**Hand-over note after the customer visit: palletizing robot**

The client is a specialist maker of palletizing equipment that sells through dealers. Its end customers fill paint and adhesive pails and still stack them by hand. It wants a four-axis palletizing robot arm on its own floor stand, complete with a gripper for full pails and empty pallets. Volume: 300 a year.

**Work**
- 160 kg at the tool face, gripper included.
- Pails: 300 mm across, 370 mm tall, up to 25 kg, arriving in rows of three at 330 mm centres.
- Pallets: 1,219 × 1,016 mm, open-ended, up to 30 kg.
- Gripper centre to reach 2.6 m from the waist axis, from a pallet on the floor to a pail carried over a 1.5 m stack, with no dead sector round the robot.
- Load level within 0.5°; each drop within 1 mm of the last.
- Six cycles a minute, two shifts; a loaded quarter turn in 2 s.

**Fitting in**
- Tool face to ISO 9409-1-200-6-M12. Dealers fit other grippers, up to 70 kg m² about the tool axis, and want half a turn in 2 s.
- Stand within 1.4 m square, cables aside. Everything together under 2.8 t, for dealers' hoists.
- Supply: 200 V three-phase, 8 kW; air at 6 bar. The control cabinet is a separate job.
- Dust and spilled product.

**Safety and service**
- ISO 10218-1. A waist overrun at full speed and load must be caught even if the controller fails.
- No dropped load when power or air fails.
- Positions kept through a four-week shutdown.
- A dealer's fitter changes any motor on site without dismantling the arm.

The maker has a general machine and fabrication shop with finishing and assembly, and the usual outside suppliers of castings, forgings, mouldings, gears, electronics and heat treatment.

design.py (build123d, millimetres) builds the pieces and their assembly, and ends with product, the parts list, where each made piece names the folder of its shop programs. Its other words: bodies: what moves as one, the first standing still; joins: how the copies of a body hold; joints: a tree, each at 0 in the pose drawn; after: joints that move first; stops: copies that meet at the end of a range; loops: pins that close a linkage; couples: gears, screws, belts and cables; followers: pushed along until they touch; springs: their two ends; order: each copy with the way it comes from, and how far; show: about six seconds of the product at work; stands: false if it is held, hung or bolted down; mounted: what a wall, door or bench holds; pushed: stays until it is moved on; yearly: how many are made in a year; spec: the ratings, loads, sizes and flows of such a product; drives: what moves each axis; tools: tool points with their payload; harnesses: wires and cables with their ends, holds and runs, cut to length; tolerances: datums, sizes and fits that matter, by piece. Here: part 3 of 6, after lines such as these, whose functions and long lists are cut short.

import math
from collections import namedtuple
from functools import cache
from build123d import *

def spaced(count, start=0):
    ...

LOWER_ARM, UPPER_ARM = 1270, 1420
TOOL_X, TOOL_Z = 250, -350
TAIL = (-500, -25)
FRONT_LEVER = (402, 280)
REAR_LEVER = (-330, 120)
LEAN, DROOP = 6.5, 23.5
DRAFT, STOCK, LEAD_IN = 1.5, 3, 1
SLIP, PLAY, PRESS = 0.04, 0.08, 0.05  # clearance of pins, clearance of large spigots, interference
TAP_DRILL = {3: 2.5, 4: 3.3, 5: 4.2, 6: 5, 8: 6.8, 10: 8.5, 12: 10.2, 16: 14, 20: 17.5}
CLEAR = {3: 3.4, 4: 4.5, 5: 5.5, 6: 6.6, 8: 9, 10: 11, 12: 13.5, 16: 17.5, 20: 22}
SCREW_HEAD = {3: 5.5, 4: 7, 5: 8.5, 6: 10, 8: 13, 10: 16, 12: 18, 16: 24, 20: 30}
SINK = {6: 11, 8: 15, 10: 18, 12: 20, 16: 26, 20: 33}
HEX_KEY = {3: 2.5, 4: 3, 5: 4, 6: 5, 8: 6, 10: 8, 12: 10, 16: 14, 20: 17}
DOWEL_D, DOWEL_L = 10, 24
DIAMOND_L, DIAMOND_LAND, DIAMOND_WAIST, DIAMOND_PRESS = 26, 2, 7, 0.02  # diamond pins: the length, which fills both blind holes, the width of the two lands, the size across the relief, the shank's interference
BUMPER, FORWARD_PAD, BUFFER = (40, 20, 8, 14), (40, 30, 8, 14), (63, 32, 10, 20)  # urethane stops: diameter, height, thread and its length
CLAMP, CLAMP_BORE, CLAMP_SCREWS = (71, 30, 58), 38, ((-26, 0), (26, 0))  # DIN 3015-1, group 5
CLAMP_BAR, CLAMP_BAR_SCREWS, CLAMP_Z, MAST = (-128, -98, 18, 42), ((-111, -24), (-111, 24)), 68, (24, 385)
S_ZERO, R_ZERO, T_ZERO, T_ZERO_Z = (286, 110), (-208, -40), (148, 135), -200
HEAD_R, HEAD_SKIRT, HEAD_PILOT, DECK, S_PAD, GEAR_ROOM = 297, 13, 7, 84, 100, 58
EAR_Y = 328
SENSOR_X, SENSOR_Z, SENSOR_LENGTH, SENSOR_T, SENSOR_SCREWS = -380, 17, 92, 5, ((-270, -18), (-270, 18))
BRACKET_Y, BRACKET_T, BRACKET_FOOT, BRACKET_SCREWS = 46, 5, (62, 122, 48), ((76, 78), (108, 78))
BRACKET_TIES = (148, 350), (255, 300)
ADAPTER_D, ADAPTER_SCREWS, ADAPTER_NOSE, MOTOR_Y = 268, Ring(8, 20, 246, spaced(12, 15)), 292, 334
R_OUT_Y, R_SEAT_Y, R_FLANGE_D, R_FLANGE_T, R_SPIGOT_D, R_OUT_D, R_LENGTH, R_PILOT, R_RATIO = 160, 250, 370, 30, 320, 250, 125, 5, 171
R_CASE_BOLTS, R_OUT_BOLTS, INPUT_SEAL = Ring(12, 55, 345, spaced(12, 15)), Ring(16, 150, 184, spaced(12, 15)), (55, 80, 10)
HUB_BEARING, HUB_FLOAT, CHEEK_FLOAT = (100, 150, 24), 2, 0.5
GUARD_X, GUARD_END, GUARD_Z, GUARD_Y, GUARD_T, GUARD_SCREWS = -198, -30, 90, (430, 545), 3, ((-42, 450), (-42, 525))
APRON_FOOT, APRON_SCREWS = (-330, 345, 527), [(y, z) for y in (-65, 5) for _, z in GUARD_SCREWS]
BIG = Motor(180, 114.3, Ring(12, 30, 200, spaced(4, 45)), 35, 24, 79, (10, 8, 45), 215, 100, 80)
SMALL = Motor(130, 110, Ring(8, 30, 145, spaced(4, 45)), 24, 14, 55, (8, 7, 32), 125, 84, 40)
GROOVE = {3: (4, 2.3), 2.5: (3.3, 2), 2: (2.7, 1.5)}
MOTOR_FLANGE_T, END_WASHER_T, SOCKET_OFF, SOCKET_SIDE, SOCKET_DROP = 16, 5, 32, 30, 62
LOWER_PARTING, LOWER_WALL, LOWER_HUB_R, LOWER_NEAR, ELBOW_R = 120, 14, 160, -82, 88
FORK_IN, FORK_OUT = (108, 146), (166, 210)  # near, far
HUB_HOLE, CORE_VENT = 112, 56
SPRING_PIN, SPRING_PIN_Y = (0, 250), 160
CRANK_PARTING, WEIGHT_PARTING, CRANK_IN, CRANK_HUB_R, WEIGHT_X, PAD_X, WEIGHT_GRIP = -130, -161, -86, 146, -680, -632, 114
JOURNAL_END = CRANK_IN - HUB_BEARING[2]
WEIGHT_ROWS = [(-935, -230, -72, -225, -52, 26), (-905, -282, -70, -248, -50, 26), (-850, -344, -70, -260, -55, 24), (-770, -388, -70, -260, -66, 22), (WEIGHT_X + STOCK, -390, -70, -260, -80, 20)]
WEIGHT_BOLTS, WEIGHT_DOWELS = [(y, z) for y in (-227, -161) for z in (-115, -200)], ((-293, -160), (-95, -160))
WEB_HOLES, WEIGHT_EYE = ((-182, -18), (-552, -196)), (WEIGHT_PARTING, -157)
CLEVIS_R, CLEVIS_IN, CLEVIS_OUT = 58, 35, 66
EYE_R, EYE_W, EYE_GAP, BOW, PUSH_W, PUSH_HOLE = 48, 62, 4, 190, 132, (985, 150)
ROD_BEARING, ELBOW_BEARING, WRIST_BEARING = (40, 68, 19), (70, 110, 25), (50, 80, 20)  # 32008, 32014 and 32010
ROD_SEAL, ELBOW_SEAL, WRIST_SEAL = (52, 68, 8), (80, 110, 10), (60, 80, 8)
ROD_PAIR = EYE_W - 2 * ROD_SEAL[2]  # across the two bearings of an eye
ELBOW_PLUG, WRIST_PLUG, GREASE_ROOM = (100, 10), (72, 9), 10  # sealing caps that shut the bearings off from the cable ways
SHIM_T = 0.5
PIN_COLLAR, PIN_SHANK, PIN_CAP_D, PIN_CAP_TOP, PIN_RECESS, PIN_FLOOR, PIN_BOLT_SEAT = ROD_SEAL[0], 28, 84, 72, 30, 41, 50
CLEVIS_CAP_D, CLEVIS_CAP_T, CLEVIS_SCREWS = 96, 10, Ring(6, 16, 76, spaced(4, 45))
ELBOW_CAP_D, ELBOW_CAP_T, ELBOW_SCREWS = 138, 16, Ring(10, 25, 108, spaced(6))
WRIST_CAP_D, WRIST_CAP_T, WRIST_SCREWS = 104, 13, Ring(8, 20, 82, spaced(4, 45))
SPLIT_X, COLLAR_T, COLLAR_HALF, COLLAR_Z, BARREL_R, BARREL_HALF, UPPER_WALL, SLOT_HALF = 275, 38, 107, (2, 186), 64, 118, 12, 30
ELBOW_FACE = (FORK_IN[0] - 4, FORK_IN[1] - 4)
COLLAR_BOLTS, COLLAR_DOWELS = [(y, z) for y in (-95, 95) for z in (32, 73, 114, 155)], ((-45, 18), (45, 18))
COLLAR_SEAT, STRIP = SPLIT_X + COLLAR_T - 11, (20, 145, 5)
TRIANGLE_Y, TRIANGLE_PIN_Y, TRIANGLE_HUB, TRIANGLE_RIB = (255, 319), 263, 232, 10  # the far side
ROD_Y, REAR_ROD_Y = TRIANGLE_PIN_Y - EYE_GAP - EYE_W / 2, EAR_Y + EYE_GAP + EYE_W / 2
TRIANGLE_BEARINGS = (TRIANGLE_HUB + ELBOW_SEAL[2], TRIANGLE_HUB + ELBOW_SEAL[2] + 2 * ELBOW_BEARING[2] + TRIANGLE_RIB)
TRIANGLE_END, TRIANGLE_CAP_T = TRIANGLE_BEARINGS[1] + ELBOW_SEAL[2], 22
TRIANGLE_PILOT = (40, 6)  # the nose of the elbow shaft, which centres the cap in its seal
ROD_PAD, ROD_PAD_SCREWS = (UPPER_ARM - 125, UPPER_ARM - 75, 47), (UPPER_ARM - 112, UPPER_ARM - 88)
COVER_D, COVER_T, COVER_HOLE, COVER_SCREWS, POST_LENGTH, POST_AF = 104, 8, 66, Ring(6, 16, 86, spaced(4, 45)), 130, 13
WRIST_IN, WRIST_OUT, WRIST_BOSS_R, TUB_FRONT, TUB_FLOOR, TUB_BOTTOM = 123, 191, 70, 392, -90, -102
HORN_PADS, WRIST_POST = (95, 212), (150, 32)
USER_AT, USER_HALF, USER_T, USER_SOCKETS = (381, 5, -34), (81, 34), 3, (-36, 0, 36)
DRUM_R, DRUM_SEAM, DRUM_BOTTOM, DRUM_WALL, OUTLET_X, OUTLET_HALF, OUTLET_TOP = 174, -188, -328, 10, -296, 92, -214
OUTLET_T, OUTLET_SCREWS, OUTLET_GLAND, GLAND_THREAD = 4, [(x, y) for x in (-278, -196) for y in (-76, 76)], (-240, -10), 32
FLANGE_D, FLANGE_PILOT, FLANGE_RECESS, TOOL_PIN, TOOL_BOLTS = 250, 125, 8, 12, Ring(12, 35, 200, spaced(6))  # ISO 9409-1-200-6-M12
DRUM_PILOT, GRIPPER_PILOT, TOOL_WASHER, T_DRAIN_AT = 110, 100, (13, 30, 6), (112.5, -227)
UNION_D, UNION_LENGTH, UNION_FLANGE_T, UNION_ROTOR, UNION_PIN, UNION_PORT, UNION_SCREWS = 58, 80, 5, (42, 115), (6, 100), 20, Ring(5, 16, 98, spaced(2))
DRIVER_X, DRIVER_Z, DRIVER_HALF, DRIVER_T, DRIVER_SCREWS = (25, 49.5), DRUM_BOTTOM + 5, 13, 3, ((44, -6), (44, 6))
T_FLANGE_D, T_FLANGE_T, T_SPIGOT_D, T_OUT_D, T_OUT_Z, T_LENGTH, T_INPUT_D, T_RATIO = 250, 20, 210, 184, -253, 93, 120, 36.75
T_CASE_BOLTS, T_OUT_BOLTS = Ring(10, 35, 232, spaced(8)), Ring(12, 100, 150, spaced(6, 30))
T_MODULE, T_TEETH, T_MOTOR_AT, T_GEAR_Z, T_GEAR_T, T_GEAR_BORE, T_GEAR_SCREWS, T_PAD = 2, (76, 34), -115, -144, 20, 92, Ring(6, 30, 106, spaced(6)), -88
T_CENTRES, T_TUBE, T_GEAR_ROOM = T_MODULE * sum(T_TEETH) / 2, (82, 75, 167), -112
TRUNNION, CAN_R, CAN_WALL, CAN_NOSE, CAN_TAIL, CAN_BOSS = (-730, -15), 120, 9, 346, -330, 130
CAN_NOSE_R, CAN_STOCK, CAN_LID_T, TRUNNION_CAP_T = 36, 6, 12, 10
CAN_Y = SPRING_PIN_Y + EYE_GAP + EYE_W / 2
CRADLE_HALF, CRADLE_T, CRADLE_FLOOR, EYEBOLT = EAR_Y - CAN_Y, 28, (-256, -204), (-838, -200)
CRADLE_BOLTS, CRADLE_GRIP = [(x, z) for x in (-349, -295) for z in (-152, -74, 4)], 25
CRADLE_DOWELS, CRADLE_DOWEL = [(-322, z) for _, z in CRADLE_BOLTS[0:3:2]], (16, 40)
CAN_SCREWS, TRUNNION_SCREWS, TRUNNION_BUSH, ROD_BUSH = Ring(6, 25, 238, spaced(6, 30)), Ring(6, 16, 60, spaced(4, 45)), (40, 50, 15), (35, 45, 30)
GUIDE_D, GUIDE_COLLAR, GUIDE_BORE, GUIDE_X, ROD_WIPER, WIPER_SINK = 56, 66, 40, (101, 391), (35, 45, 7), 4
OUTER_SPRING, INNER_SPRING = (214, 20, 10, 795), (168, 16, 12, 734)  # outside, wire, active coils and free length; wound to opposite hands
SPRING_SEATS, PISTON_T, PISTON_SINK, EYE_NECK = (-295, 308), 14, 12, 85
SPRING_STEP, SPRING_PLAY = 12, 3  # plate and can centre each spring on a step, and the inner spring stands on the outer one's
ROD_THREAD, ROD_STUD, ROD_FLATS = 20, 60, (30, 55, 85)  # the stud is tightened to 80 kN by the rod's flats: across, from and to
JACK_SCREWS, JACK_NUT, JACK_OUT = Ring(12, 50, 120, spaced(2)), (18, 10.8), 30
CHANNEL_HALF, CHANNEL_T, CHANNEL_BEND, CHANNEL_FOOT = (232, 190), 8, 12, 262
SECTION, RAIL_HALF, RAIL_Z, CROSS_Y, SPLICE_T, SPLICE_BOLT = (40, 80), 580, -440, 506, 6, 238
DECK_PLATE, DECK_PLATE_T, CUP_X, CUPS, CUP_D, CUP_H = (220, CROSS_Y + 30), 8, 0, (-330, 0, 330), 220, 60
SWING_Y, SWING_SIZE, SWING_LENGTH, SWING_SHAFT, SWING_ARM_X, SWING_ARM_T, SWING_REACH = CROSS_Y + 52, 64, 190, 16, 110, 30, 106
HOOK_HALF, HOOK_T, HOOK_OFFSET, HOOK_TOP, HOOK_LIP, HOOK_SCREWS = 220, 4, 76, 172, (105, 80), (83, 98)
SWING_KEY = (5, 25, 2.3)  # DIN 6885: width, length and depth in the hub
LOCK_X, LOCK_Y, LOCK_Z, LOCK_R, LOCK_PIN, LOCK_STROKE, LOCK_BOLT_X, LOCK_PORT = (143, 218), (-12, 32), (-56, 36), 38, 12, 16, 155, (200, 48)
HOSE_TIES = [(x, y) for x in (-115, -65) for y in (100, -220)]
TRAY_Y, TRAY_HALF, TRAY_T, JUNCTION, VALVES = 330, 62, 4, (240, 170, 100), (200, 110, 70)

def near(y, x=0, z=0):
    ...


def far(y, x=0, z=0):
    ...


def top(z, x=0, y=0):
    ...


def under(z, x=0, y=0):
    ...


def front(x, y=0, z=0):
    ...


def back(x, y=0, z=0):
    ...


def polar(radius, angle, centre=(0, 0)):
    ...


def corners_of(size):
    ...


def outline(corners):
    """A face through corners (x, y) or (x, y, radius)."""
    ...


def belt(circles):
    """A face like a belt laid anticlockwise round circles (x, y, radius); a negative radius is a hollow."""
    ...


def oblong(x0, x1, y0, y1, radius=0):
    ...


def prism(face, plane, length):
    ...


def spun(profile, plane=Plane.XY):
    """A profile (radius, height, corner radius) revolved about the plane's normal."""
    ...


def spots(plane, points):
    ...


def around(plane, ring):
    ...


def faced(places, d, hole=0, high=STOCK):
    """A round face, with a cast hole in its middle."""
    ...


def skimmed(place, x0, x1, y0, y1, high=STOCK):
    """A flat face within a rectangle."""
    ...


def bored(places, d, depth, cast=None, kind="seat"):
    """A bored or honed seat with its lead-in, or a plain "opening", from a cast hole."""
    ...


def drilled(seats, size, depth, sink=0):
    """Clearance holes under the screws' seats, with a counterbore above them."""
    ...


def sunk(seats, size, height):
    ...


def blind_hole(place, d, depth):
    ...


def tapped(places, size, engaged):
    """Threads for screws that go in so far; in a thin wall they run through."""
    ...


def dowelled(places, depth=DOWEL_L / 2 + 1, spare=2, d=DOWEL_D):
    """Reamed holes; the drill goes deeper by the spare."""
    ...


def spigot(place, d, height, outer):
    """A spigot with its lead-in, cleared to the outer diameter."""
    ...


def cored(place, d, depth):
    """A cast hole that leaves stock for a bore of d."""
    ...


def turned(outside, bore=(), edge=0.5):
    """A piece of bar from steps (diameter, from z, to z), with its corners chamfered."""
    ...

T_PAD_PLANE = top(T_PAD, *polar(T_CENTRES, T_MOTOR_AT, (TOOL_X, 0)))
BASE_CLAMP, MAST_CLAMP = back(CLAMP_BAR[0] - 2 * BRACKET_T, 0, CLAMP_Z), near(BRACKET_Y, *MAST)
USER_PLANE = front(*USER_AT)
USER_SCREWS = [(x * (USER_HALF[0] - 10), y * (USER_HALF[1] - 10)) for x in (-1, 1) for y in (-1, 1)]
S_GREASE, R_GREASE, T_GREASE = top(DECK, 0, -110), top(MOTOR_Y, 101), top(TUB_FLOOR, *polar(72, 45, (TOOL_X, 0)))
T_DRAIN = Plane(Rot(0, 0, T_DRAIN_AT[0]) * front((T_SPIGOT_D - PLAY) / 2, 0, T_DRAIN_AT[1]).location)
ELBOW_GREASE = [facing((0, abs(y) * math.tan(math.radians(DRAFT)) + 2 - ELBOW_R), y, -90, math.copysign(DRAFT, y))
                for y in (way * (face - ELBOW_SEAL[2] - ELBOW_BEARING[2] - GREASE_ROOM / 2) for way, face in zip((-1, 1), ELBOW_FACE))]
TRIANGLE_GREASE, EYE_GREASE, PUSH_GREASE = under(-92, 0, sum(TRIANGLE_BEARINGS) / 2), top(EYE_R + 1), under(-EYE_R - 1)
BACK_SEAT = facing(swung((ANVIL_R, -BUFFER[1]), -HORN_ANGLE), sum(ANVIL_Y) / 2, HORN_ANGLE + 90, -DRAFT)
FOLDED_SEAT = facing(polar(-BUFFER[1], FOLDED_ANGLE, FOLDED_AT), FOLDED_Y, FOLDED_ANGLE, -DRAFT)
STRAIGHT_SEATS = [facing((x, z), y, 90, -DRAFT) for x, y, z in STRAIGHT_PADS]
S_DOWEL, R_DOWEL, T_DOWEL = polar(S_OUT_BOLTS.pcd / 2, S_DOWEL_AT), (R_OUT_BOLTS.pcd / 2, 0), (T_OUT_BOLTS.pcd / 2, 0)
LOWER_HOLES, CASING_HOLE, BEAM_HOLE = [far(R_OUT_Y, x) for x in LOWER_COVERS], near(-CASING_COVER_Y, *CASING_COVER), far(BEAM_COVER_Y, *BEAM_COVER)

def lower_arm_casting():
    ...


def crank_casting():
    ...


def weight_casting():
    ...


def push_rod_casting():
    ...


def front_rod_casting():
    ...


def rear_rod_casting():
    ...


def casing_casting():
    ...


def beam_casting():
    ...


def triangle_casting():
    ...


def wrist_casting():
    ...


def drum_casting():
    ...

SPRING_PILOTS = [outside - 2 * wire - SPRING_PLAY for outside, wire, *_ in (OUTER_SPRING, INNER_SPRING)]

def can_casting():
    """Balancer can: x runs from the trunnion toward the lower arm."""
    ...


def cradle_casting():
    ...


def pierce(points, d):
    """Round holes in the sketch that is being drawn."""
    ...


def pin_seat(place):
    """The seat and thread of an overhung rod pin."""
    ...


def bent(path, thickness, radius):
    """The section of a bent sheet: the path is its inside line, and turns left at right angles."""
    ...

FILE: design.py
def make_apron():
    """Hangs from the guard behind the near motor's cables; x runs up, and y is the distance from the robot's middle."""
    (inner, outer), (foot, start, end) = GUARD_Y, APRON_FOOT
    with BuildPart() as part:
        with BuildSketch():
            add(outline([(20, inner, 6), (20, outer, 6), (-200, outer, 40), (foot, end, 8), (foot, start, 8), (-240, start, 20), (-GUARD_Z, inner, 20)]))
            pierce(APRON_SCREWS, CLEAR[6])
        extrude(amount=GUARD_T)
    return part.part


def make_sensor_bracket():
    start = SENSOR_SCREWS[0][0] + 14
    with BuildPart() as part:
        with BuildSketch():
            add(outline([(start, -32, 4), (start, 32, 4), (-HEAD_R, 32, 20), (SENSOR_X - 20, 18, 10), (SENSOR_X - 20, -18, 10), (-HEAD_R, -32, 20)]))
            pierce(SENSOR_SCREWS, CLEAR[8])
            pierce([(SENSOR_X, 0)], 18.4)
        extrude(amount=SENSOR_T)
    return part.part


def bracket_outline():
    """The upright of the harness bracket above its bend, with two slots for each tie."""
    x0, x1, _ = BRACKET_FOOT
    foot = DECK + 2 * BRACKET_T
    with BuildSketch() as sketch:
        add(outline([(x0, foot), (x1, foot), (x1, 170, 20), (285, 270, 10), (285, 325, 10), (170, 385, 20), (-12, 412, 10), (-12, 340, 20), (x0, 200, 30)]))
        with Locations([(x + side, z) for x, z in BRACKET_TIES for side in (-15, 15)]):
            SlotOverall(16, 6, rotation=90, mode=Mode.SUBTRACT)
    return sketch.face()


def make_harness_bracket():
    x0, x1, reach = BRACKET_FOOT
    y, z = BRACKET_Y + BRACKET_T, DECK + BRACKET_T
    with BuildPart() as part:
        extrude(front(x0) * bent([(y, z + 2 * BRACKET_T), (y, z), (BRACKET_Y + reach, z)], BRACKET_T, BRACKET_T), amount=x1 - x0)
        extrude(near(y) * bracket_outline(), amount=BRACKET_T)
        add([Solid.make_cylinder(CLEAR[8] / 2, BRACKET_T, p) for p in spots(top(DECK), BRACKET_SCREWS)], mode=Mode.SUBTRACT)
        tapped(spots(MAST_CLAMP, CLAMP_SCREWS), 6, BRACKET_T)
    return part.part


def make_clamp_bracket():
    _, end, z, _ = CLAMP_BAR
    x = BASE_CLAMP.origin.X + BRACKET_T
    with BuildPart() as part:
        extrude(near(0) * bent([(x, CLAMP_Z + CLAMP[1] / 2), (x, z), (end, z)], BRACKET_T, BRACKET_T), amount=CLAMP[0] / 2 + 2, both=True)
        add([Solid.make_cylinder(CLEAR[8] / 2, BRACKET_T, p) for p in spots(under(z), CLAMP_BAR_SCREWS)], mode=Mode.SUBTRACT)
        tapped(spots(BASE_CLAMP, CLAMP_SCREWS), 6, BRACKET_T)
    return part.part


# Arms and linkage

def hub_seat(place, spare=2):
    """Pilot and threads for a shoulder reducer's output."""
    faced(place.offset(R_PILOT), 2 * CRANK_HUB_R + 30, R_OUT_D - 2 * STOCK)
    faced(place, R_OUT_D - 4, HUB_HOLE)
    bored(place.offset(R_PILOT), R_OUT_D, R_PILOT)
    tapped(around(place, R_OUT_BOLTS), 16, R_OUT_BOLTS.length - R_LENGTH)
    dowelled(spots(place, [R_DOWEL]), spare=spare)


def cover_seat(place, wall):
    cored(place, COVER_HOLE + 2 * STOCK, wall)
    faced(place, COVER_D + 10, COVER_HOLE)
    tapped(around(place, COVER_SCREWS), 6, wall)


def clevis(centre, y=0):
    """Both ears of a fork, for a clevis pin from the near side."""
    cored(near(y - CLEVIS_OUT, *centre), PIN_COLLAR, 2 * CLEVIS_OUT)
    for side in (near, far):
        face = side(y, *centre).offset(CLEVIS_OUT)
        faced(face, CLEVIS_CAP_D + 6, PIN_COLLAR - 2 * STOCK)
        bored(face, PIN_COLLAR, CLEVIS_OUT - CLEVIS_IN + 1)
    tapped(around(near(y - CLEVIS_OUT, *centre), CLEVIS_SCREWS), 6, 13)


def eye(x=0, cast=True, nipple=EYE_GREASE):
    """Two seats for a bearing and its seal, back to back against a rib, through which a flush nipple greases them."""
    d, depth = ROD_BEARING[1], ROD_BEARING[2] + ROD_SEAL[2]
    if cast:
        cored(near(-EYE_W / 2, x), d - 8, EYE_W)
    for side in (near, far):
        face = side(0, x).offset(EYE_W / 2)
        if cast:
            faced(face, 2 * EYE_R + 6, d - 14)
        if side is near:
            bored(face, d - 8, EYE_W - depth + 1, cast=None if cast else 0, kind="opening")
        bored(face, d - PRESS, depth, cast=d - 14 if cast or side is near else 0)
    tapped(spots(nipple, [(x, 0)]), 6, 15)


def make_lower_arm():
    with BuildPart() as part:
        add(lower_arm_casting())
        cored(far(R_OUT_Y), HUB_HOLE + 2 * STOCK, 81)
        cored(near(JOURNAL_END), CORE_VENT + 2 * STOCK, 60)
        faced(near(JOURNAL_END), HUB_BEARING[0] + 16, CORE_VENT)
        spigot(near(JOURNAL_END), HUB_BEARING[0] - SLIP, HUB_BEARING[2] + HUB_FLOAT, HUB_BEARING[0] + 40)
        hub_seat(far(R_OUT_Y), spare=0)
        for side, inner, outer in zip((near, far), FORK_IN, FORK_OUT):
            face = side(0, LOWER_ARM).offset(outer)
            cored(face, ELBOW_SEAL[0], outer - inner)
            faced(face, 2 * ELBOW_R + 4, ELBOW_SEAL[0] - 2 * STOCK)
            bored(face, ELBOW_SEAL[0], outer - inner + 2)
            tapped(around(face, ELBOW_SCREWS), 10, 20)
        faced(far(SPRING_PIN_Y, *SPRING_PIN), 76)
        pin_seat(far(SPRING_PIN_Y, *SPRING_PIN))
        for cover in LOWER_HOLES:
            cover_seat(cover, 26)
        tapped([BACK_SEAT, FOLDED_SEAT], *BUFFER[2:])
        tapped(STRAIGHT_SEATS, *BUMPER[2:])
        dowelled(far(150, -R_ZERO[1], -R_ZERO[0]), 57)
    return part.part


def make_crank():
    with BuildPart() as part:
        add(crank_casting())
        hub_seat(near(-R_OUT_Y))
        bored(far(CRANK_IN), HUB_BEARING[1] - PRESS, HUB_BEARING[2], cast=136)
        dowelled(far(CRANK_IN - 1, *R_ZERO), 72)
        clevis(TAIL)
        skimmed(back(WEIGHT_X), 74, 342, -278, -78)
        tapped([back(WEIGHT_X, *p) for p in WEIGHT_BOLTS], 16, 26)
        dowelled([back(WEIGHT_X, *p) for p in WEIGHT_DOWELS])
    return part.part


def make_counterweight():
    with BuildPart() as part:
        add(weight_casting())
        skimmed(front(WEIGHT_X), -396, -64, -266, -72)
        drilled(spots(front(WEIGHT_X), WEIGHT_BOLTS), 16, WEIGHT_GRIP)
        sunk([back(WEIGHT_X - WEIGHT_GRIP, *p) for p in WEIGHT_BOLTS], 16, WEIGHT_X - WEIGHT_GRIP - WEIGHT_ROWS[0][0])
        dowelled(spots(front(WEIGHT_X), WEIGHT_DOWELS))
        tapped(back(WEIGHT_ROWS[0][0], *WEIGHT_EYE), 12, 21)  # for a lifting eye
    return part.part


def rod(casting, length, threads=(), nipple=EYE_GREASE):
    with BuildPart() as part:
        add(casting)
        for x in (0, length):
            eye(x, nipple=nipple)
        for place in threads:
            tapped(place, 6, 10)
    return part.part


def make_push_rod():
    return rod(push_rod_casting(), LOWER_ARM, nipple=PUSH_GREASE)


def make_front_rod():
    return rod(front_rod_casting(), UPPER_ARM, [top(ROD_PAD[2], x) for x in ROD_PAD_SCREWS])


def make_rear_rod():
    return rod(rear_rod_casting(), LOWER_ARM)


def pivot_seat(face, boss_d, bearing, seal, plug, through):
    """The seat of a bearing and its seal, and behind its shoulder the grease room and the seat of the sealing cap."""
    bore, depth = plug[0] - 2 * STOCK, bearing[2] + seal[2]
    cored(face, plug[0], through)
    faced(face, boss_d, bore)
    bored(face, bearing[1] - PRESS, depth, cast=bore)
    bored(face.offset(-depth), plug[0] - PRESS, GREASE_ROOM + plug[1], cast=bore)


def make_casing():
    with BuildPart() as part:
        add(casing_casting())
        for side, y in zip((near, far), ELBOW_FACE):
            pivot_seat(side(0).offset(y), 2 * ELBOW_R, ELBOW_BEARING, ELBOW_SEAL, ELBOW_PLUG, 74)
        tapped(ELBOW_GREASE, 8, ELBOW_R - 2 - ELBOW_PLUG[0] / 2)
        clevis(TAIL)
        cover_seat(CASING_HOLE, 18)
        skimmed(front(SPLIT_X), -COLLAR_HALF - 4, COLLAR_HALF + 4, COLLAR_Z[0] - 4, COLLAR_Z[1] + 4)
        tapped(spots(front(SPLIT_X), COLLAR_BOLTS), 10, 18)
        dowelled(spots(front(SPLIT_X), COLLAR_DOWELS))
    return part.part


def make_beam():
    with BuildPart() as part:
        add(beam_casting())
        for side in (near, far):
            pivot_seat(side(0, UPPER_ARM).offset(BARREL_HALF), 2 * BARREL_R + 4, WRIST_BEARING, WRIST_SEAL, WRIST_PLUG, BARREL_HALF - SLOT_HALF + 6)
            skimmed(side(0, SPLIT_X + COLLAR_T, sum(COLLAR_Z) / 2).offset(COLLAR_HALF - 23), -11, 11, -106, 106, high=23)
        cover_seat(BEAM_HOLE, 18)
        skimmed(back(SPLIT_X), -COLLAR_HALF - 4, COLLAR_HALF + 4, COLLAR_Z[0] - 4, COLLAR_Z[1] + 4)
        drilled(spots(back(SPLIT_X), COLLAR_BOLTS), 10, COLLAR_T - 11)
        dowelled([back(SPLIT_X, *p) for p in COLLAR_DOWELS], spare=0)
    return part.part


STRIP_Z = (COLLAR_BOLTS[0][1] + COLLAR_BOLTS[-1][1]) / 2


def make_collar_strip():
    """Spreads the pull of four collar bolts over the aluminium."""
    with BuildPart() as part:
        with BuildSketch():
            RectangleRounded(*STRIP[:2], 6)
            pierce([(0, z - STRIP_Z) for y, z in COLLAR_BOLTS if y > 0], CLEAR[10])
        extrude(amount=STRIP[2])
    return part.part


def make_triangle():
    _, d, width = ELBOW_BEARING
    with BuildPart() as part:
        add(triangle_casting())
        cored(near(TRIANGLE_HUB), d - 6, TRIANGLE_END - TRIANGLE_HUB)
        for face in (near(TRIANGLE_HUB), far(TRIANGLE_END)):
            faced(face, 172, d - 12)
            bored(face, d - PRESS, ELBOW_SEAL[2] + width, cast=d - 12)
        tapped(TRIANGLE_GREASE, 8, 45)
        for face in (near(TRIANGLE_PIN_Y, *FRONT_LEVER), far(EAR_Y, *REAR_LEVER)):
            faced(face, 102)
            pin_seat(face)
    return part.part


def stub(bearing, seal, reach, cap_d, cap_t, screws, beyond=(), greased=False):
    """A flanged pivot shaft; the shim under its flange lies on z = 0, and its bearing begins reach below."""
    tip = -reach - bearing[2]
    with BuildPart() as part:
        turned([(bearing[0], tip, -reach), (seal[0] - SLIP, -reach, SHIM_T), (cap_d, SHIM_T, cap_t), *beyond], edge=1)
        drilled(around(top(cap_t - screws.size - 1), screws), screws.size, cap_t - screws.size - 1, sink=screws.size + 1)
        if beyond:
            tapped(top(beyond[-1][2]), 16, 28)
        if greased:
            tapped(top(cap_t), 8, 30)
            blind_hole(under(tip), 14, cap_t - tip - 30)
    return part.part


ELBOW_REACH = [outer - face + ELBOW_SEAL[2] for outer, face in zip(FORK_OUT, ELBOW_FACE)]


def make_near_elbow_shaft():
    return stub(ELBOW_BEARING, ELBOW_SEAL, ELBOW_REACH[0], ELBOW_CAP_D, ELBOW_CAP_T, ELBOW_SCREWS)


def make_far_elbow_shaft():
    # The elbow shaft is two stubs, with the harness between them
    start, end = (y - FORK_OUT[1] for y in TRIANGLE_BEARINGS)
    beyond = [(ELBOW_SEAL[0] - SLIP, ELBOW_CAP_T, start), (ELBOW_BEARING[0], start, end - 1), (TRIANGLE_PILOT[0] - SLIP, end - 1, end + TRIANGLE_PILOT[1])]
    return stub(ELBOW_BEARING, ELBOW_SEAL, ELBOW_REACH[1], ELBOW_CAP_D, ELBOW_CAP_T, ELBOW_SCREWS, beyond)


def make_wrist_shaft():
    return stub(WRIST_BEARING, WRIST_SEAL, WRIST_OUT - BARREL_HALF + WRIST_SEAL[2], WRIST_CAP_D, WRIST_CAP_T, WRIST_SCREWS, greased=True)


def shim(seal, cap_d, screws):
    """Chosen by thickness to set the preload of a pivot's bearings."""
    with BuildPart() as part:
        with BuildSketch():
            Circle(cap_d / 2 - 1)
            pierce([(0, 0)], seal[0] + 1)
            pierce([polar(screws.pcd / 2, a) for a in screws.angles], CLEAR[screws.size])
        extrude(amount=SHIM_T)
    return part.part


def make_elbow_shim():
    return shim(ELBOW_SEAL, ELBOW_CAP_D, ELBOW_SCREWS)


def make_wrist_shim():
    return shim(WRIST_SEAL, WRIST_CAP_D, WRIST_SCREWS)


def spacer(bore, outside, length):
    """Takes the bolt's pull between two cones; turned 0.8 over, and ground to the gap that is measured between them, less the preload."""
    with BuildPart() as part:
        turned([(outside, 0, length)], [(bore + 0.1, 0, length)])
    return part.part


def make_rod_spacer():
    return spacer(ROD_BEARING[0], 48, ROD_PAIR - 2 * ROD_BEARING[2])


def make_triangle_spacer():
    return spacer(ELBOW_BEARING[0], 82, TRIANGLE_RIB)


def make_triangle_cap():
    d, depth = TRIANGLE_PILOT[0], TRIANGLE_PILOT[1] + 1
    with BuildPart() as part:
        turned([(ELBOW_SEAL[0] - SLIP, 0, ELBOW_SEAL[2] + 2), (124, ELBOW_SEAL[2] + 2, TRIANGLE_CAP_T)], [(d, 0, depth), (CLEAR[16], depth, TRIANGLE_CAP_T)], edge=1)
    return part.part

def make_rod_pin():
    start = EYE_GAP + ROD_SEAL[2]
    end = start + ROD_PAIR - 0.5
    with BuildPart() as part:
        turned([(ROD_BEARING[0] - SLIP, -PIN_SHANK, 0), (PIN_COLLAR - SLIP, 0, start), (ROD_BEARING[0], start, end)], [(CLEAR[12], -PIN_SHANK, PIN_FLOOR), (PIN_RECESS, PIN_FLOOR, end)])
    return part.part


def pin_cap(neck, *flange):
    face = EYE_GAP + ROD_SEAL[2] + ROD_PAIR
    outside = [(PIN_RECESS - PLAY, PIN_FLOOR + 1, face), (PIN_COLLAR - SLIP, face, neck), *flange]
    with BuildPart() as part:
        turned(outside, [(CLEAR[12], PIN_FLOOR + 1, PIN_BOLT_SEAT), (SINK[12], PIN_BOLT_SEAT, outside[-1][2])])
    return part.part


def make_rod_cap():
    neck = EYE_GAP + EYE_W + 1.5
    return pin_cap(neck, (PIN_CAP_D, neck, PIN_CAP_TOP))


def make_balancer_cap():
    """Flush with its eye, which passes close by the head's cheek"""
    return pin_cap(EYE_GAP + EYE_W)


def make_clevis_pin():
    shoulder = ROD_PAIR / 2 - CLEVIS_OUT
    end = shoulder - ROD_PAIR - 18
    with BuildPart() as part:
        turned([(ROD_BEARING[0], end, shoulder), (PIN_COLLAR - SLIP, shoulder, 0), (CLEVIS_CAP_D, 0, CLEVIS_CAP_T)], edge=1)
        drilled(around(top(CLEVIS_CAP_T - 7), CLEVIS_SCREWS), 6, CLEVIS_CAP_T - 7, sink=7)
        tapped(under(end), 12, 22)
    return part.part


def make_clevis_sleeve():
    """Slides in the far ear and presses the bearings against the pin's shoulder."""
    end = ROD_PAIR / 2 - CLEVIS_OUT
    with BuildPart() as part:
        turned([(PIN_COLLAR - SLIP, end, 1), (CLEVIS_CAP_D - 12, 1, 6)], [(ROD_BEARING[0] + SLIP, end, end + 20), (CLEAR[12], end + 20, -7), (SINK[12], -7, 6)])
    return part.part


def make_service_cover():
    with BuildPart() as part:
        with BuildSketch():
            Circle(COVER_D / 2)
            pierce([polar(COVER_SCREWS.pcd / 2, a) for a in COVER_SCREWS.angles], CLEAR[6])
        extrude(amount=COVER_T)
        tapped(top(COVER_T), 8, COVER_T)
    return part.part


# Spring balancer

def make_cradle():
    with BuildPart() as part:
        add(cradle_casting())
        skimmed(near(EAR_Y, -323, -70), -53, 53, -110, 110)
        drilled([far(EAR_Y + CRADLE_GRIP, *p) for p in CRADLE_BOLTS], 16, CRADLE_GRIP, sink=3)
        dowelled([far(EAR_Y + CRADLE_T - 2, *p) for p in CRADLE_DOWELS], CRADLE_T, d=CRADLE_DOWEL[0])
        for side in (near, far):
            face = side(CAN_Y, *TRUNNION).offset(CRADLE_HALF + CRADLE_T)
            faced(face, 96)
            bored(face, TRUNNION_BUSH[0], CRADLE_T + 1, cast=0)
            tapped(around(face, TRUNNION_SCREWS), 6, 13)
        tapped(top(EYEBOLT[1], EYEBOLT[0], CAN_Y - CRADLE_HALF - 13), 12, 21)
    return part.part


def make_can():
    with BuildPart() as part:
        add(can_casting())
        faced(back(CAN_TAIL), 2 * CAN_R + 22, 2 * (CAN_R - CAN_WALL), CAN_STOCK)
        tapped(around(back(CAN_TAIL), CAN_SCREWS), 6, CAN_SCREWS.length - CAN_LID_T)
        faced(front(CAN_NOSE), 2 * CAN_NOSE_R + 10, GUIDE_D - 2 * STOCK, CAN_STOCK)
        bored(front(CAN_NOSE), GUIDE_D, CAN_NOSE - SPRING_SEATS[1] + 2 * SPRING_STEP + 1)
        for side in (near, far):
            faced(side(0).offset(CAN_BOSS), 84)
            bored(side(0).offset(CAN_BOSS), TRUNNION_BUSH[1] - PRESS, TRUNNION_BUSH[2], cast=0)
    return part.part


def make_can_lid():
    with BuildPart() as part:
        with BuildSketch():
            Circle(CAN_R + 8)
        extrude(amount=CAN_LID_T)
        drilled(around(top(CAN_LID_T), CAN_SCREWS), CAN_SCREWS.size, CAN_LID_T)
        drilled(top(CAN_LID_T, 0, 20 - CAN_R), 8, CAN_LID_T)  # vent and drain
        tapped(around(top(CAN_LID_T), JACK_SCREWS), JACK_SCREWS.size, CAN_LID_T)
    return part.part


def make_trunnion_pin():
    with BuildPart() as part:
        turned([(TRUNNION_BUSH[0] - SLIP, CAN_BOSS - TRUNNION_BUSH[2] + 0.5 - CRADLE_HALF - CRADLE_T, 0), (78, 0, TRUNNION_CAP_T)], edge=1)
        drilled(around(top(TRUNNION_CAP_T - 7), TRUNNION_SCREWS), 6, TRUNNION_CAP_T - 7, sink=7)
    return part.part


def make_piston():
    """The outer spring bears on z = 0."""
    steps, head = [(d, k * SPRING_STEP, (k + 1) * SPRING_STEP) for k, d in enumerate(SPRING_PILOTS)], PISTON_SINK - PISTON_T
    with BuildPart() as part:
        turned([(OUTER_SPRING[0], -PISTON_T, 0), *steps],
               [(SINK[ROD_THREAD], -PISTON_T, head), (CLEAR[ROD_THREAD], head, SPRING_STEP), (ROD_BUSH[0] + 0.2, SPRING_STEP, 2 * SPRING_STEP)], edge=1)
    return part.part


def make_rod_guide():
    """z runs along the can; the collar bears on its nose."""
    (start, end), seat = GUIDE_X, ROD_BUSH[1] - PRESS
    first, second = start + ROD_BUSH[2], end - WIPER_SINK - ROD_WIPER[2] - ROD_BUSH[2]
    with BuildPart() as part:
        turned([(GUIDE_D - 1, start, SPRING_SEATS[1] - 2 * SPRING_STEP), (GUIDE_D + PRESS, SPRING_SEATS[1] - 2 * SPRING_STEP, CAN_NOSE), (GUIDE_COLLAR, CAN_NOSE, end)],
               [(seat, start, first), (GUIDE_BORE, first, second), (seat, second, end)])
    return part.part


SPRING_PIN_AT = polar(SPRING_PIN[1], 180 - LEAN)
CAN_REACH = math.dist(SPRING_PIN_AT, TRUNNION)
CAN_TILT = math.degrees(math.atan2(SPRING_PIN_AT[1] - TRUNNION[1], SPRING_PIN_AT[0] - TRUNNION[0]))
PISTON_ROD = CAN_REACH - EYE_NECK - SPRING_SEATS[0] - SPRING_STEP


def make_piston_rod():
    with BuildPart() as part:
        with BuildSketch():
            Circle(ROD_BUSH[0] / 2)
        extrude(amount=PISTON_ROD)
        tapped([under(0), top(PISTON_ROD)], ROD_THREAD, ROD_STUD / 2 + 1)
        for side in (front, back):
            skimmed(side(0).offset(ROD_FLATS[0] / 2), -ROD_BUSH[0], ROD_BUSH[0], *ROD_FLATS[1:], high=(ROD_BUSH[0] - ROD_FLATS[0]) / 2)
    return part.part


def make_balancer_eye():
    with BuildPart() as part:
        with BuildSketch(near(EYE_W / 2)):
            add(belt([(0, 0, EYE_R + 1), (8 - EYE_NECK, 16, 8), (8 - EYE_NECK, -16, 8)]))
        extrude(amount=EYE_W)
        eye(cast=False)
        tapped(back(-EYE_NECK), ROD_THREAD, ROD_STUD / 2)
    return part.part


def spring_length(sizes):
    return SPRING_SEATS[1] - SPRING_SEATS[0] - 2 * SPRING_STEP * (sizes == INNER_SPRING)


def make_spring(sizes):
    outside, wire, *_ = sizes
    with BuildPart() as part:
        with BuildSketch():
            Circle(outside / 2)
            Circle(outside / 2 - wire, mode=Mode.SUBTRACT)
        extrude(amount=spring_length(sizes))
    return part.part


# Wrist

def make_wrist_housing():
    with BuildPart() as part:
        add(wrist_casting())
        for side in (near, far):
            face = side(0).offset(WRIST_OUT)
            cored(face, WRIST_SEAL[0], WRIST_OUT - WRIST_IN)
            faced(face, 2 * WRIST_BOSS_R, WRIST_SEAL[0] - 2 * STOCK)
            bored(face, WRIST_SEAL[0], WRIST_OUT - WRIST_IN + 1)
            tapped(around(face, WRIST_SCREWS), 8, 16)
        clevis(FRONT_LEVER, ROD_Y)
        seam = under(DRUM_SEAM, TOOL_X)
        faced(seam, 2 * DRUM_R + 4, T_SPIGOT_D - 2 * STOCK)
        bored(seam, T_SPIGOT_D, 30)
        tapped(around(seam, T_CASE_BOLTS), 10, T_CASE_BOLTS.length - T_FLANGE_T)
        skimmed(T_PAD_PLANE, -58, 58, -58, 58)
        faced(top(T_PAD, TOOL_X), 122, T_TUBE[0] - 2 * STOCK)
        bored(top(T_PAD, TOOL_X), T_TUBE[0], T_PAD - T_GEAR_ROOM + 1)
        bored(T_PAD_PLANE, SMALL.pilot, 6, cast=82)
        tapped(around(T_PAD_PLANE, SMALL.bolts), 8, SMALL.bolts.length - MOTOR_FLANGE_T)
        tapped(top(TUB_FLOOR, *WRIST_POST), 8, 8)
        tapped(T_GREASE, 8, TUB_FLOOR - T_GEAR_ROOM)
        tapped(around(top(T_PAD, TOOL_X), UNION_SCREWS), 5, UNION_SCREWS.length - UNION_FLANGE_T)
        dowelled(top(TUB_FLOOR, *polar(*T_ZERO, (TOOL_X, 0))), 39)
        tapped(spots(USER_PLANE, USER_SCREWS), 5, 11)
    return part.part


def make_user_plate():
    with BuildPart() as part:
        with BuildSketch():
            RectangleRounded(2 * USER_HALF[0], 2 * USER_HALF[1], 6)
            pierce(USER_SCREWS, CLEAR[5])
            pierce([(y, 0) for y in USER_SOCKETS], 16.4)
        extrude(amount=USER_T)
    return part.part


def make_drum():
    with BuildPart() as part:
        add(drum_casting())
        faced(top(T_OUT_Z + R_PILOT), 212, DRUM_PILOT - 2 * STOCK)
        bored(top(T_OUT_Z + R_PILOT), T_OUT_D, R_PILOT, cast=DRUM_PILOT - 2 * STOCK)
        skimmed(top(OUTLET_TOP), OUTLET_X - 12, -DRUM_R - 2, -OUTLET_HALF - 12, OUTLET_HALF + 12)
        tapped(spots(top(OUTLET_TOP), OUTLET_SCREWS), 5, 12)
        faced(under(DRUM_BOTTOM), 268, DRUM_PILOT - 2 * STOCK)
        bored(under(DRUM_BOTTOM), DRUM_PILOT, 7)
        drilled(around(under(DRUM_BOTTOM), T_OUT_BOLTS), 12, T_OUT_Z - DRUM_BOTTOM)
        dowelled([top(T_OUT_Z, *T_DOWEL), under(DRUM_BOTTOM, *T_DOWEL), top(T_ZERO_Z, *polar(*T_ZERO))])
        drilled(T_DRAIN.offset(DRUM_R - T_SPIGOT_D / 2), 16, DRUM_WALL + 6)
    return part.part


def make_outlet_cover():
    with BuildPart() as part:
        with BuildSketch():
            add(oblong(OUTLET_X + 4, -DRUM_R - 6, 4 - OUTLET_HALF, OUTLET_HALF - 4, 12))
            pierce(OUTLET_SCREWS, CLEAR[5])
            pierce([OUTLET_GLAND], GLAND_THREAD + 0.4)
        extrude(amount=OUTLET_T)
    return part.part


def make_tool_flange():
    thick = DRUM_BOTTOM - TOOL_Z
    with BuildPart() as part:
        turned([(FLANGE_D, 0, thick), (DRUM_PILOT - PLAY, thick, DRIVER_Z - TOOL_Z)], [(FLANGE_PILOT, 0, FLANGE_RECESS), (T_TUBE[1], FLANGE_RECESS, DRIVER_Z - TOOL_Z)], edge=1)
        drilled(around(under(13), T_OUT_BOLTS), 12, thick - 13, sink=13)
        tapped(around(under(0), TOOL_BOLTS), 12, thick)
        dowelled(under(0, 0, TOOL_BOLTS.pcd / 2), thick + 2, d=TOOL_PIN)
        dowelled(top(thick, *T_DOWEL), spare=0.5)
        tapped(spots(top(DRIVER_Z - TOOL_Z), DRIVER_SCREWS), 4, 8)
    return part.part


def driver_outline():
    """The upright of the union's driver above its bend, as (y, z), forked for the rotor's pin."""
    pin, half = T_PAD - UNION_PIN[1], UNION_PIN[0] / 2 + 0.2
    side = [(DRIVER_HALF, DRIVER_Z + 2 * DRIVER_T, 0), (DRIVER_HALF, pin + 14, 2), (half + 5, pin + 14, 1), (half, pin + 6, 2), (half, pin - 10, 2)]
    return outline(side + [(-y, z, r) for y, z, r in side[::-1]])


def make_union_driver():
    x, z = DRIVER_X[0] + DRIVER_T, DRIVER_Z + DRIVER_T
    with BuildPart() as part:
        extrude(near(0) * bent([(x, z + 2 * DRIVER_T), (x, z), (DRIVER_X[1], z)], DRIVER_T, DRIVER_T), amount=DRIVER_HALF, both=True)
        extrude(front(DRIVER_X[0]) * driver_outline(), amount=DRIVER_T)
        add([Solid.make_cylinder(CLEAR[4] / 2, DRIVER_T, p) for p in spots(top(DRIVER_Z), DRIVER_SCREWS)], mode=Mode.SUBTRACT)
    return part.part


# Gripper

RAIL_X = CHANNEL_HALF[0] + SECTION[0] / 2
RAIL_TOP, RAIL_BOTTOM = RAIL_Z + SECTION[1] / 2, RAIL_Z - SECTION[1] / 2
SLOTS_Z = (RAIL_Z - SECTION[0] / 2, RAIL_Z + SECTION[0] / 2)
SPLICE_BOLTS = [(y, z) for y in (-SPLICE_BOLT, SPLICE_BOLT) for z in SLOTS_Z]
CROSS_BOLTS = [(y, z) for y in (-CROSS_Y, CROSS_Y) for z in SLOTS_Z]
DECK_SCREWS = [(x, y) for y in (-CROSS_Y, CROSS_Y) for x in (-180, 180)]
WING_SCREWS = corners_of((2 * RAIL_X, CUPS[-1]))
TRAY_SCREWS = [(x, y) for x in (-RAIL_X, RAIL_X) for y in (-35, 35)]
UNIT_SCREWS = [(x, y) for x in (-80, 80) for y in (-40, 40)]
SWING_SCREWS = [(x, z) for x in (-55, 55) for z in (-SECTION[0] / 2, SECTION[0] / 2)]
LOCK_BOLTS, CHANNEL_CLAMPS = [(LOCK_BOLT_X, z - RAIL_Z) for z in SLOTS_Z], corners_of((300, 310))


def make_centring_ring():
    """Centres the gripper in the tool flange."""
    with BuildPart() as part:
        turned([(GRIPPER_PILOT - PLAY, 1 - CHANNEL_T, 0), (FLANGE_PILOT - SLIP, 0, FLANGE_RECESS - 0.2)], [(85, 1 - CHANNEL_T, FLANGE_RECESS - 0.2)])
    return part.part


def channel_leg():
    """A leg of the adapter channel below its bend, as (y, z)."""
    half, bend = CHANNEL_HALF[1], TOOL_Z - CHANNEL_T - CHANNEL_BEND
    side = [(CHANNEL_FOOT, RAIL_BOTTOM + 2, 6), (CHANNEL_FOOT, RAIL_TOP - 4, 6), (half, RAIL_TOP - 4, 10), (half, bend, 0)]
    with BuildSketch() as sketch:
        add(outline(side + [(-y, z, r) for y, z, r in side[::-1]]))
        with Locations([(y, RAIL_TOP + 8) for y in (-115, 0, 115)]):
            SlotOverall(75, 12, mode=Mode.SUBTRACT)
    return sketch.face()


def channel_holes():
    return [(polar(TOOL_BOLTS.pcd / 2, a), CLEAR[12]) for a in TOOL_BOLTS.angles] + [((0, 0), GRIPPER_PILOT - 2 * STOCK)] + [(p, CLEAR[8]) for p in CHANNEL_CLAMPS]


def make_channel():
    x, z = CHANNEL_HALF[0] - CHANNEL_T, TOOL_Z - CHANNEL_T
    with BuildPart() as part:
        extrude(near(0) * bent([(x, z - CHANNEL_BEND - 2), (x, z), (-x, z), (-x, z - CHANNEL_BEND - 2)], CHANNEL_T, CHANNEL_BEND), amount=CHANNEL_HALF[1], both=True)
        for side in (front, back):
            extrude(side(0).offset(x) * channel_leg(), amount=CHANNEL_T)
            drilled(spots(side(0).offset(CHANNEL_HALF[0]), SPLICE_BOLTS), 8, CHANNEL_T)
        add([Solid.make_cylinder(d / 2, CHANNEL_T, top(z, *p)) for p, d in channel_holes()], mode=Mode.SUBTRACT)
        bored(under(z), GRIPPER_PILOT, CHANNEL_T + 0.5)
        dowelled(top(TOOL_Z, 0, TOOL_BOLTS.pcd / 2), CHANNEL_T + 2, d=TOOL_PIN)
    return part.part


def section():
    """The 40 x 80 aluminium section with 8 mm slots: its outline, and its hollow."""
    w, h = SECTION[0] / 2, SECTION[1] / 2
    slot = [(0, -4.1), (-4, -4.1), (-4, -10), (-7, -10), (-12.5, -4.5), (-12.5, 4.5), (-7, 10), (-4, 10), (-4, 4.1), (0, 4.1)]
    half = [(w, 2 - h), *((w + a, c + b) for c in (-w, w) for a, b in slot), (w, h - 2), (w - 2, h), *((-b, h + a) for a, b in slot), (2 - w, h)]
    hollow = [(16, -6), (16, 6), (10, 6), (4, 12)]
    return half + [(-x, -y) for x, y in half], hollow + [(-x, y) for x, y in hollow[:0:-1]] + [(-x, -y) for x, y in hollow[1:]] + [(x, -y) for x, y in hollow[:1:-1]]


def profile_bar(length):
    shape, hollow = section()
    ports = [Pos(0, y) * Face(Wire.make_circle(TAP_DRILL[8] / 2)) for y in (-SECTION[0] / 2, SECTION[0] / 2)]
    return prism((outline(shape) - outline(hollow) - ports).face(), front(-length / 2), length)


def make_rail():
    with BuildPart() as part:
        add(profile_bar(2 * RAIL_HALF))
        drilled(spots(near(-SECTION[0] / 2, 0, -RAIL_Z), SPLICE_BOLTS + CROSS_BOLTS), 8, SECTION[0])
    return part.part


def make_cross_member():
    with BuildPart() as part:
        add(profile_bar(2 * CHANNEL_HALF[0]))
        tapped([side(0, 0, z - RAIL_Z).offset(CHANNEL_HALF[0]) for side in (front, back) for z in SLOTS_Z], 8, 20)
    return part.part


def make_splice_plate():
    with BuildPart() as part:
        with BuildSketch():
            RectangleRounded(2 * CHANNEL_FOOT, SECTION[1], 4)
            pierce([(y, z - RAIL_Z) for y, z in SPLICE_BOLTS], CLEAR[8])
        extrude(amount=SPLICE_T)
    return part.part


def make_cup_plate():
    with BuildPart() as part:
        with BuildSketch():
            RectangleRounded(2 * DECK_PLATE[0], 2 * DECK_PLATE[1] - 20, 12)
            RectangleRounded(2 * RAIL_X + 32, 2 * WING_SCREWS[-1][1] + 50, 12)  # wings under the rails
            fillet([v for v in vertices() if abs(abs(v.X) - DECK_PLATE[0]) < 1 and abs(v.Y) < CUPS[-1]], 10)
            pierce(DECK_SCREWS + WING_SCREWS, CLEAR[8])
            pierce([(CUP_X, y) for y in CUPS], CLEAR[20])
            pierce([(x + side, y) for x, y in HOSE_TIES for side in (-8, 8)], 8)
        extrude(amount=DECK_PLATE_T)
    return part.part


def make_tray():
    with BuildPart() as part:
        with BuildSketch():
            RectangleRounded(2 * RAIL_X + 28, 2 * TRAY_HALF, 8)
            with Locations((-180, 0), (180, 0)):
                RectangleRounded(80, 2 * TRAY_HALF - 36, 8, mode=Mode.SUBTRACT)
            pierce(TRAY_SCREWS, CLEAR[8])
            pierce(UNIT_SCREWS, CLEAR[6])
        extrude(amount=TRAY_T)
    return part.part


def make_swing_arm():
    """Keyed to a rotary actuator's shaft at the origin, with a set screw on its flat; +x is outward and +y up."""
    with BuildPart() as part:
        with BuildSketch(top(-SWING_ARM_T / 2)):
            add(outline([(-24, -22, 8), (26, -22, 8), (26, 26, 20), (24 - HOOK_OFFSET, SWING_REACH, 4), (-HOOK_OFFSET, SWING_REACH, 2), (-HOOK_OFFSET, 70, 4), (-24, 42, 12)]))
        extrude(amount=SWING_ARM_T)
        dowelled(top(SWING_ARM_T / 2), SWING_ARM_T + 2, d=SWING_SHAFT)
        drilled(top(SWING_ARM_T / 2, 0, LOCK_R), LOCK_PIN, SWING_ARM_T)
        add(prism(oblong(0, SWING_SHAFT / 2 + SWING_KEY[2], -SWING_KEY[0] / 2, SWING_KEY[0] / 2), top(-SWING_ARM_T / 2), SWING_ARM_T), mode=Mode.SUBTRACT)
        tapped([back(-HOOK_OFFSET, y) for y in HOOK_SCREWS], 6, 12)
        tapped(near(-22), 8, 16)
    return part.part


def hook_web():
    """The web of a pallet hook below its lips, as (x, height above the shaft)."""
    bend, inner = HOOK_TOP - 2 * HOOK_T, HOOK_HALF - HOOK_LIP[0]
    side = [(150, 74, 6), (HOOK_HALF, 140, 6), (HOOK_HALF, bend, 0), (inner, bend, 0), (inner, bend - 5, 2)]
    window = [(24, 112, 3), (24, 130, 3), (56, 130, 3), (56, 112, 3), (inner - 8, 112, 6), (inner - 8, bend - 14, 6)]
    with BuildSketch() as sketch:
        for half, mode in ((side, Mode.ADD), (window, Mode.SUBTRACT)):
            add(outline(half + [(-x, z, r) for x, z, r in half[::-1]]), mode=mode)
        for way in (1, -1):
            add(outline([(way * 144, 96, 4), (way * 194, 143, 4), (way * 144, 143, 4)]), mode=Mode.SUBTRACT)
        pierce([(way * (SWING_ARM_X + SWING_ARM_T / 2), z) for way in (1, -1) for z in HOOK_SCREWS], CLEAR[6])
    return sketch.face()


def make_hook():
    """x runs along the actuator's shaft, and +y inward. Swung down, the webs stand 24 mm clear of each end of a 1219 x 1016 pallet,
    and the lips reach 50 mm into it, on both sides of its middle stringer and outboard of the shaft, so that its weight turns the hook shut."""
    y, z = HOOK_OFFSET + HOOK_T, HOOK_TOP - HOOK_T
    with BuildPart() as part:
        extrude(near(y) * hook_web(), amount=HOOK_T)
        for x in (-HOOK_HALF, HOOK_HALF - HOOK_LIP[0]):
            extrude(front(x) * bent([(HOOK_OFFSET, z - 2 * HOOK_T), (HOOK_OFFSET, z), (y - HOOK_LIP[1], z)], HOOK_T, HOOK_T), amount=HOOK_LIP[0])
    return part.part


# Bought parts, drawn to their outer and mounting sizes

def rings(*steps, bore=0):
    """A stack of cylinders (diameter, from z, to z) round one bore."""
    return spun([(bore / 2, steps[0][1]), *((d / 2, z) for d, z0, z1 in steps for z in (z0, z1)), (bore / 2, steps[-1][2])])


def hexagon(across_flats, z0, z1):
    return prism(outline([polar(across_flats / math.sqrt(3), a) for a in spaced(6)]), top(z0), z1 - z0)


def holes(places, d, depth):
    add([Solid.make_cylinder(d / 2, depth, p.offset(-depth)) for p in places], mode=Mode.SUBTRACT)


@cache
def screw(size, length):
    head = SCREW_HEAD[size] / 2
    shape = spun([(0, -length), (size / 2 - 0.5, -length), (size / 2, 0.5 - length), (size / 2, 0), (head, 0), (head, 0.9 * size), (head - 0.1 * size, size), (0, size)])
    return (shape - hexagon(HEX_KEY[size], 0.45 * size, size)).solid()


def diamond_pin():
    """The round shank is pressed in under z = 0. The head bears on two lands, and is relieved along x, the line to the joint's pilot or round dowel."""
    r, head, half = (DOWEL_D + DIAMOND_PRESS) / 2, (DOWEL_D - SLIP) / 2, DIAMOND_L / 2
    land = math.sqrt(head ** 2 - (DIAMOND_LAND / 2) ** 2)
    flank = [(DIAMOND_LAND / 2, -land), (r, -r), (r, r), (DIAMOND_LAND / 2, land), (DIAMOND_WAIST / 2, 0)]
    with BuildPart() as part:
        add(spun([(0, -half), (r - 0.5, -half), (r, LEAD_IN - half), (r, 0), (head, 0), (head, half - LEAD_IN), (head - 0.5, half), (0, half)]))
        for side in (1, -1):
            extrude(outline([(side * x, y) for x, y in flank]), amount=half, mode=Mode.SUBTRACT)
    return part.part


@cache
def bearing(sizes, outer):
    """One ring of a taper roller bearing, under z = 0; the rollers' large ends are up."""
    bore, outside, width = sizes
    mid = (bore + outside) / 4 + 0.03 * outer
    edge = (outside if outer else bore) / 2
    return spun([(edge, -width, 1), (mid, -width), (mid - 1.5, 2 - width), (mid + 1.5, -2), (mid, 0), (edge, 0, 1)])


@cache
def ball_ring(sizes, outer):
    """One ring of a sealed ball bearing, under z = 0."""
    bore, outside, width = sizes
    mid, edge = (bore + outside) / 4 + 0.03 * outer, (outside if outer else bore) / 2
    land = edge + (-7 if outer else 7)
    half = [(edge, 0, 1), (land, 0), (land, -1), (mid, -1), (mid, -width / 3), (mid + 3, -width / 3)]
    return spun(half + [(r, -width - z, *more) for r, z, *more in half[::-1]])


def sealing_cap(sizes):
    """A steel cup in a rubber skin, with the press allowance of DIN 3760."""
    r, width = (sizes[0] + 0.3) / 2, sizes[1]
    return spun([(0, -width), (r, -width, 0.8), (r, 0), (r - 2.5, 0), (r - 2.5, 2.5 - width), (0, 2.5 - width)])


@cache
def seal(sizes):
    bore, outside, width = sizes
    r, s, lip = bore / 2, outside / 2, 0.011 * bore
    return spun([(r - lip, -width / 2), (r + 2, -width / 2), (r + 3, -2), (s - 2, -2), (s - 2, -width), (s, -width, 0.8), (s, 0), (r + 1, 0), (r, -2)])


def groove(ring, place):
    width, depth = GROOVE[ring[1]]
    add(place * rings((ring[0] + width, -depth, 0), bore=ring[0] - width), mode=Mode.SUBTRACT)


def o_ring(ring):
    """Lies in its groove under z = 0."""
    d, cord = ring
    return Solid.make_torus(d / 2, cord / 2, top(cord / 2 - GROOVE[cord][1]))


def bush(sizes):
    bore, outside, length = sizes
    return rings((outside, -length, 0), bore=bore + 0.1)


def wiper():
    bore, outside, width = ROD_WIPER
    return spun([(bore / 2 + 1, -width), (outside / 2, -width), (outside / 2, 0), (bore / 2 + 2, 0), (bore / 2 + 1, 3), (bore / 2 - 0.3, 3)])


def motor_sockets(motor):
    """Mouths of the power and the encoder socket."""
    if motor is BIG:
        return [under(motor.body - SOCKET_DROP, -motor.flange / 2 - SOCKET_OFF, y) for y in (SOCKET_SIDE, -SOCKET_SIDE)]
    return [far(motor.flange / 2 + 14, 24, z) for z in (motor.body - 20, motor.body - 56)]


def guard_threads():
    return [side(0, x, z - MOTOR_Y).offset(BIG.flange / 2) for side in (near, far) for x, z in GUARD_SCREWS]
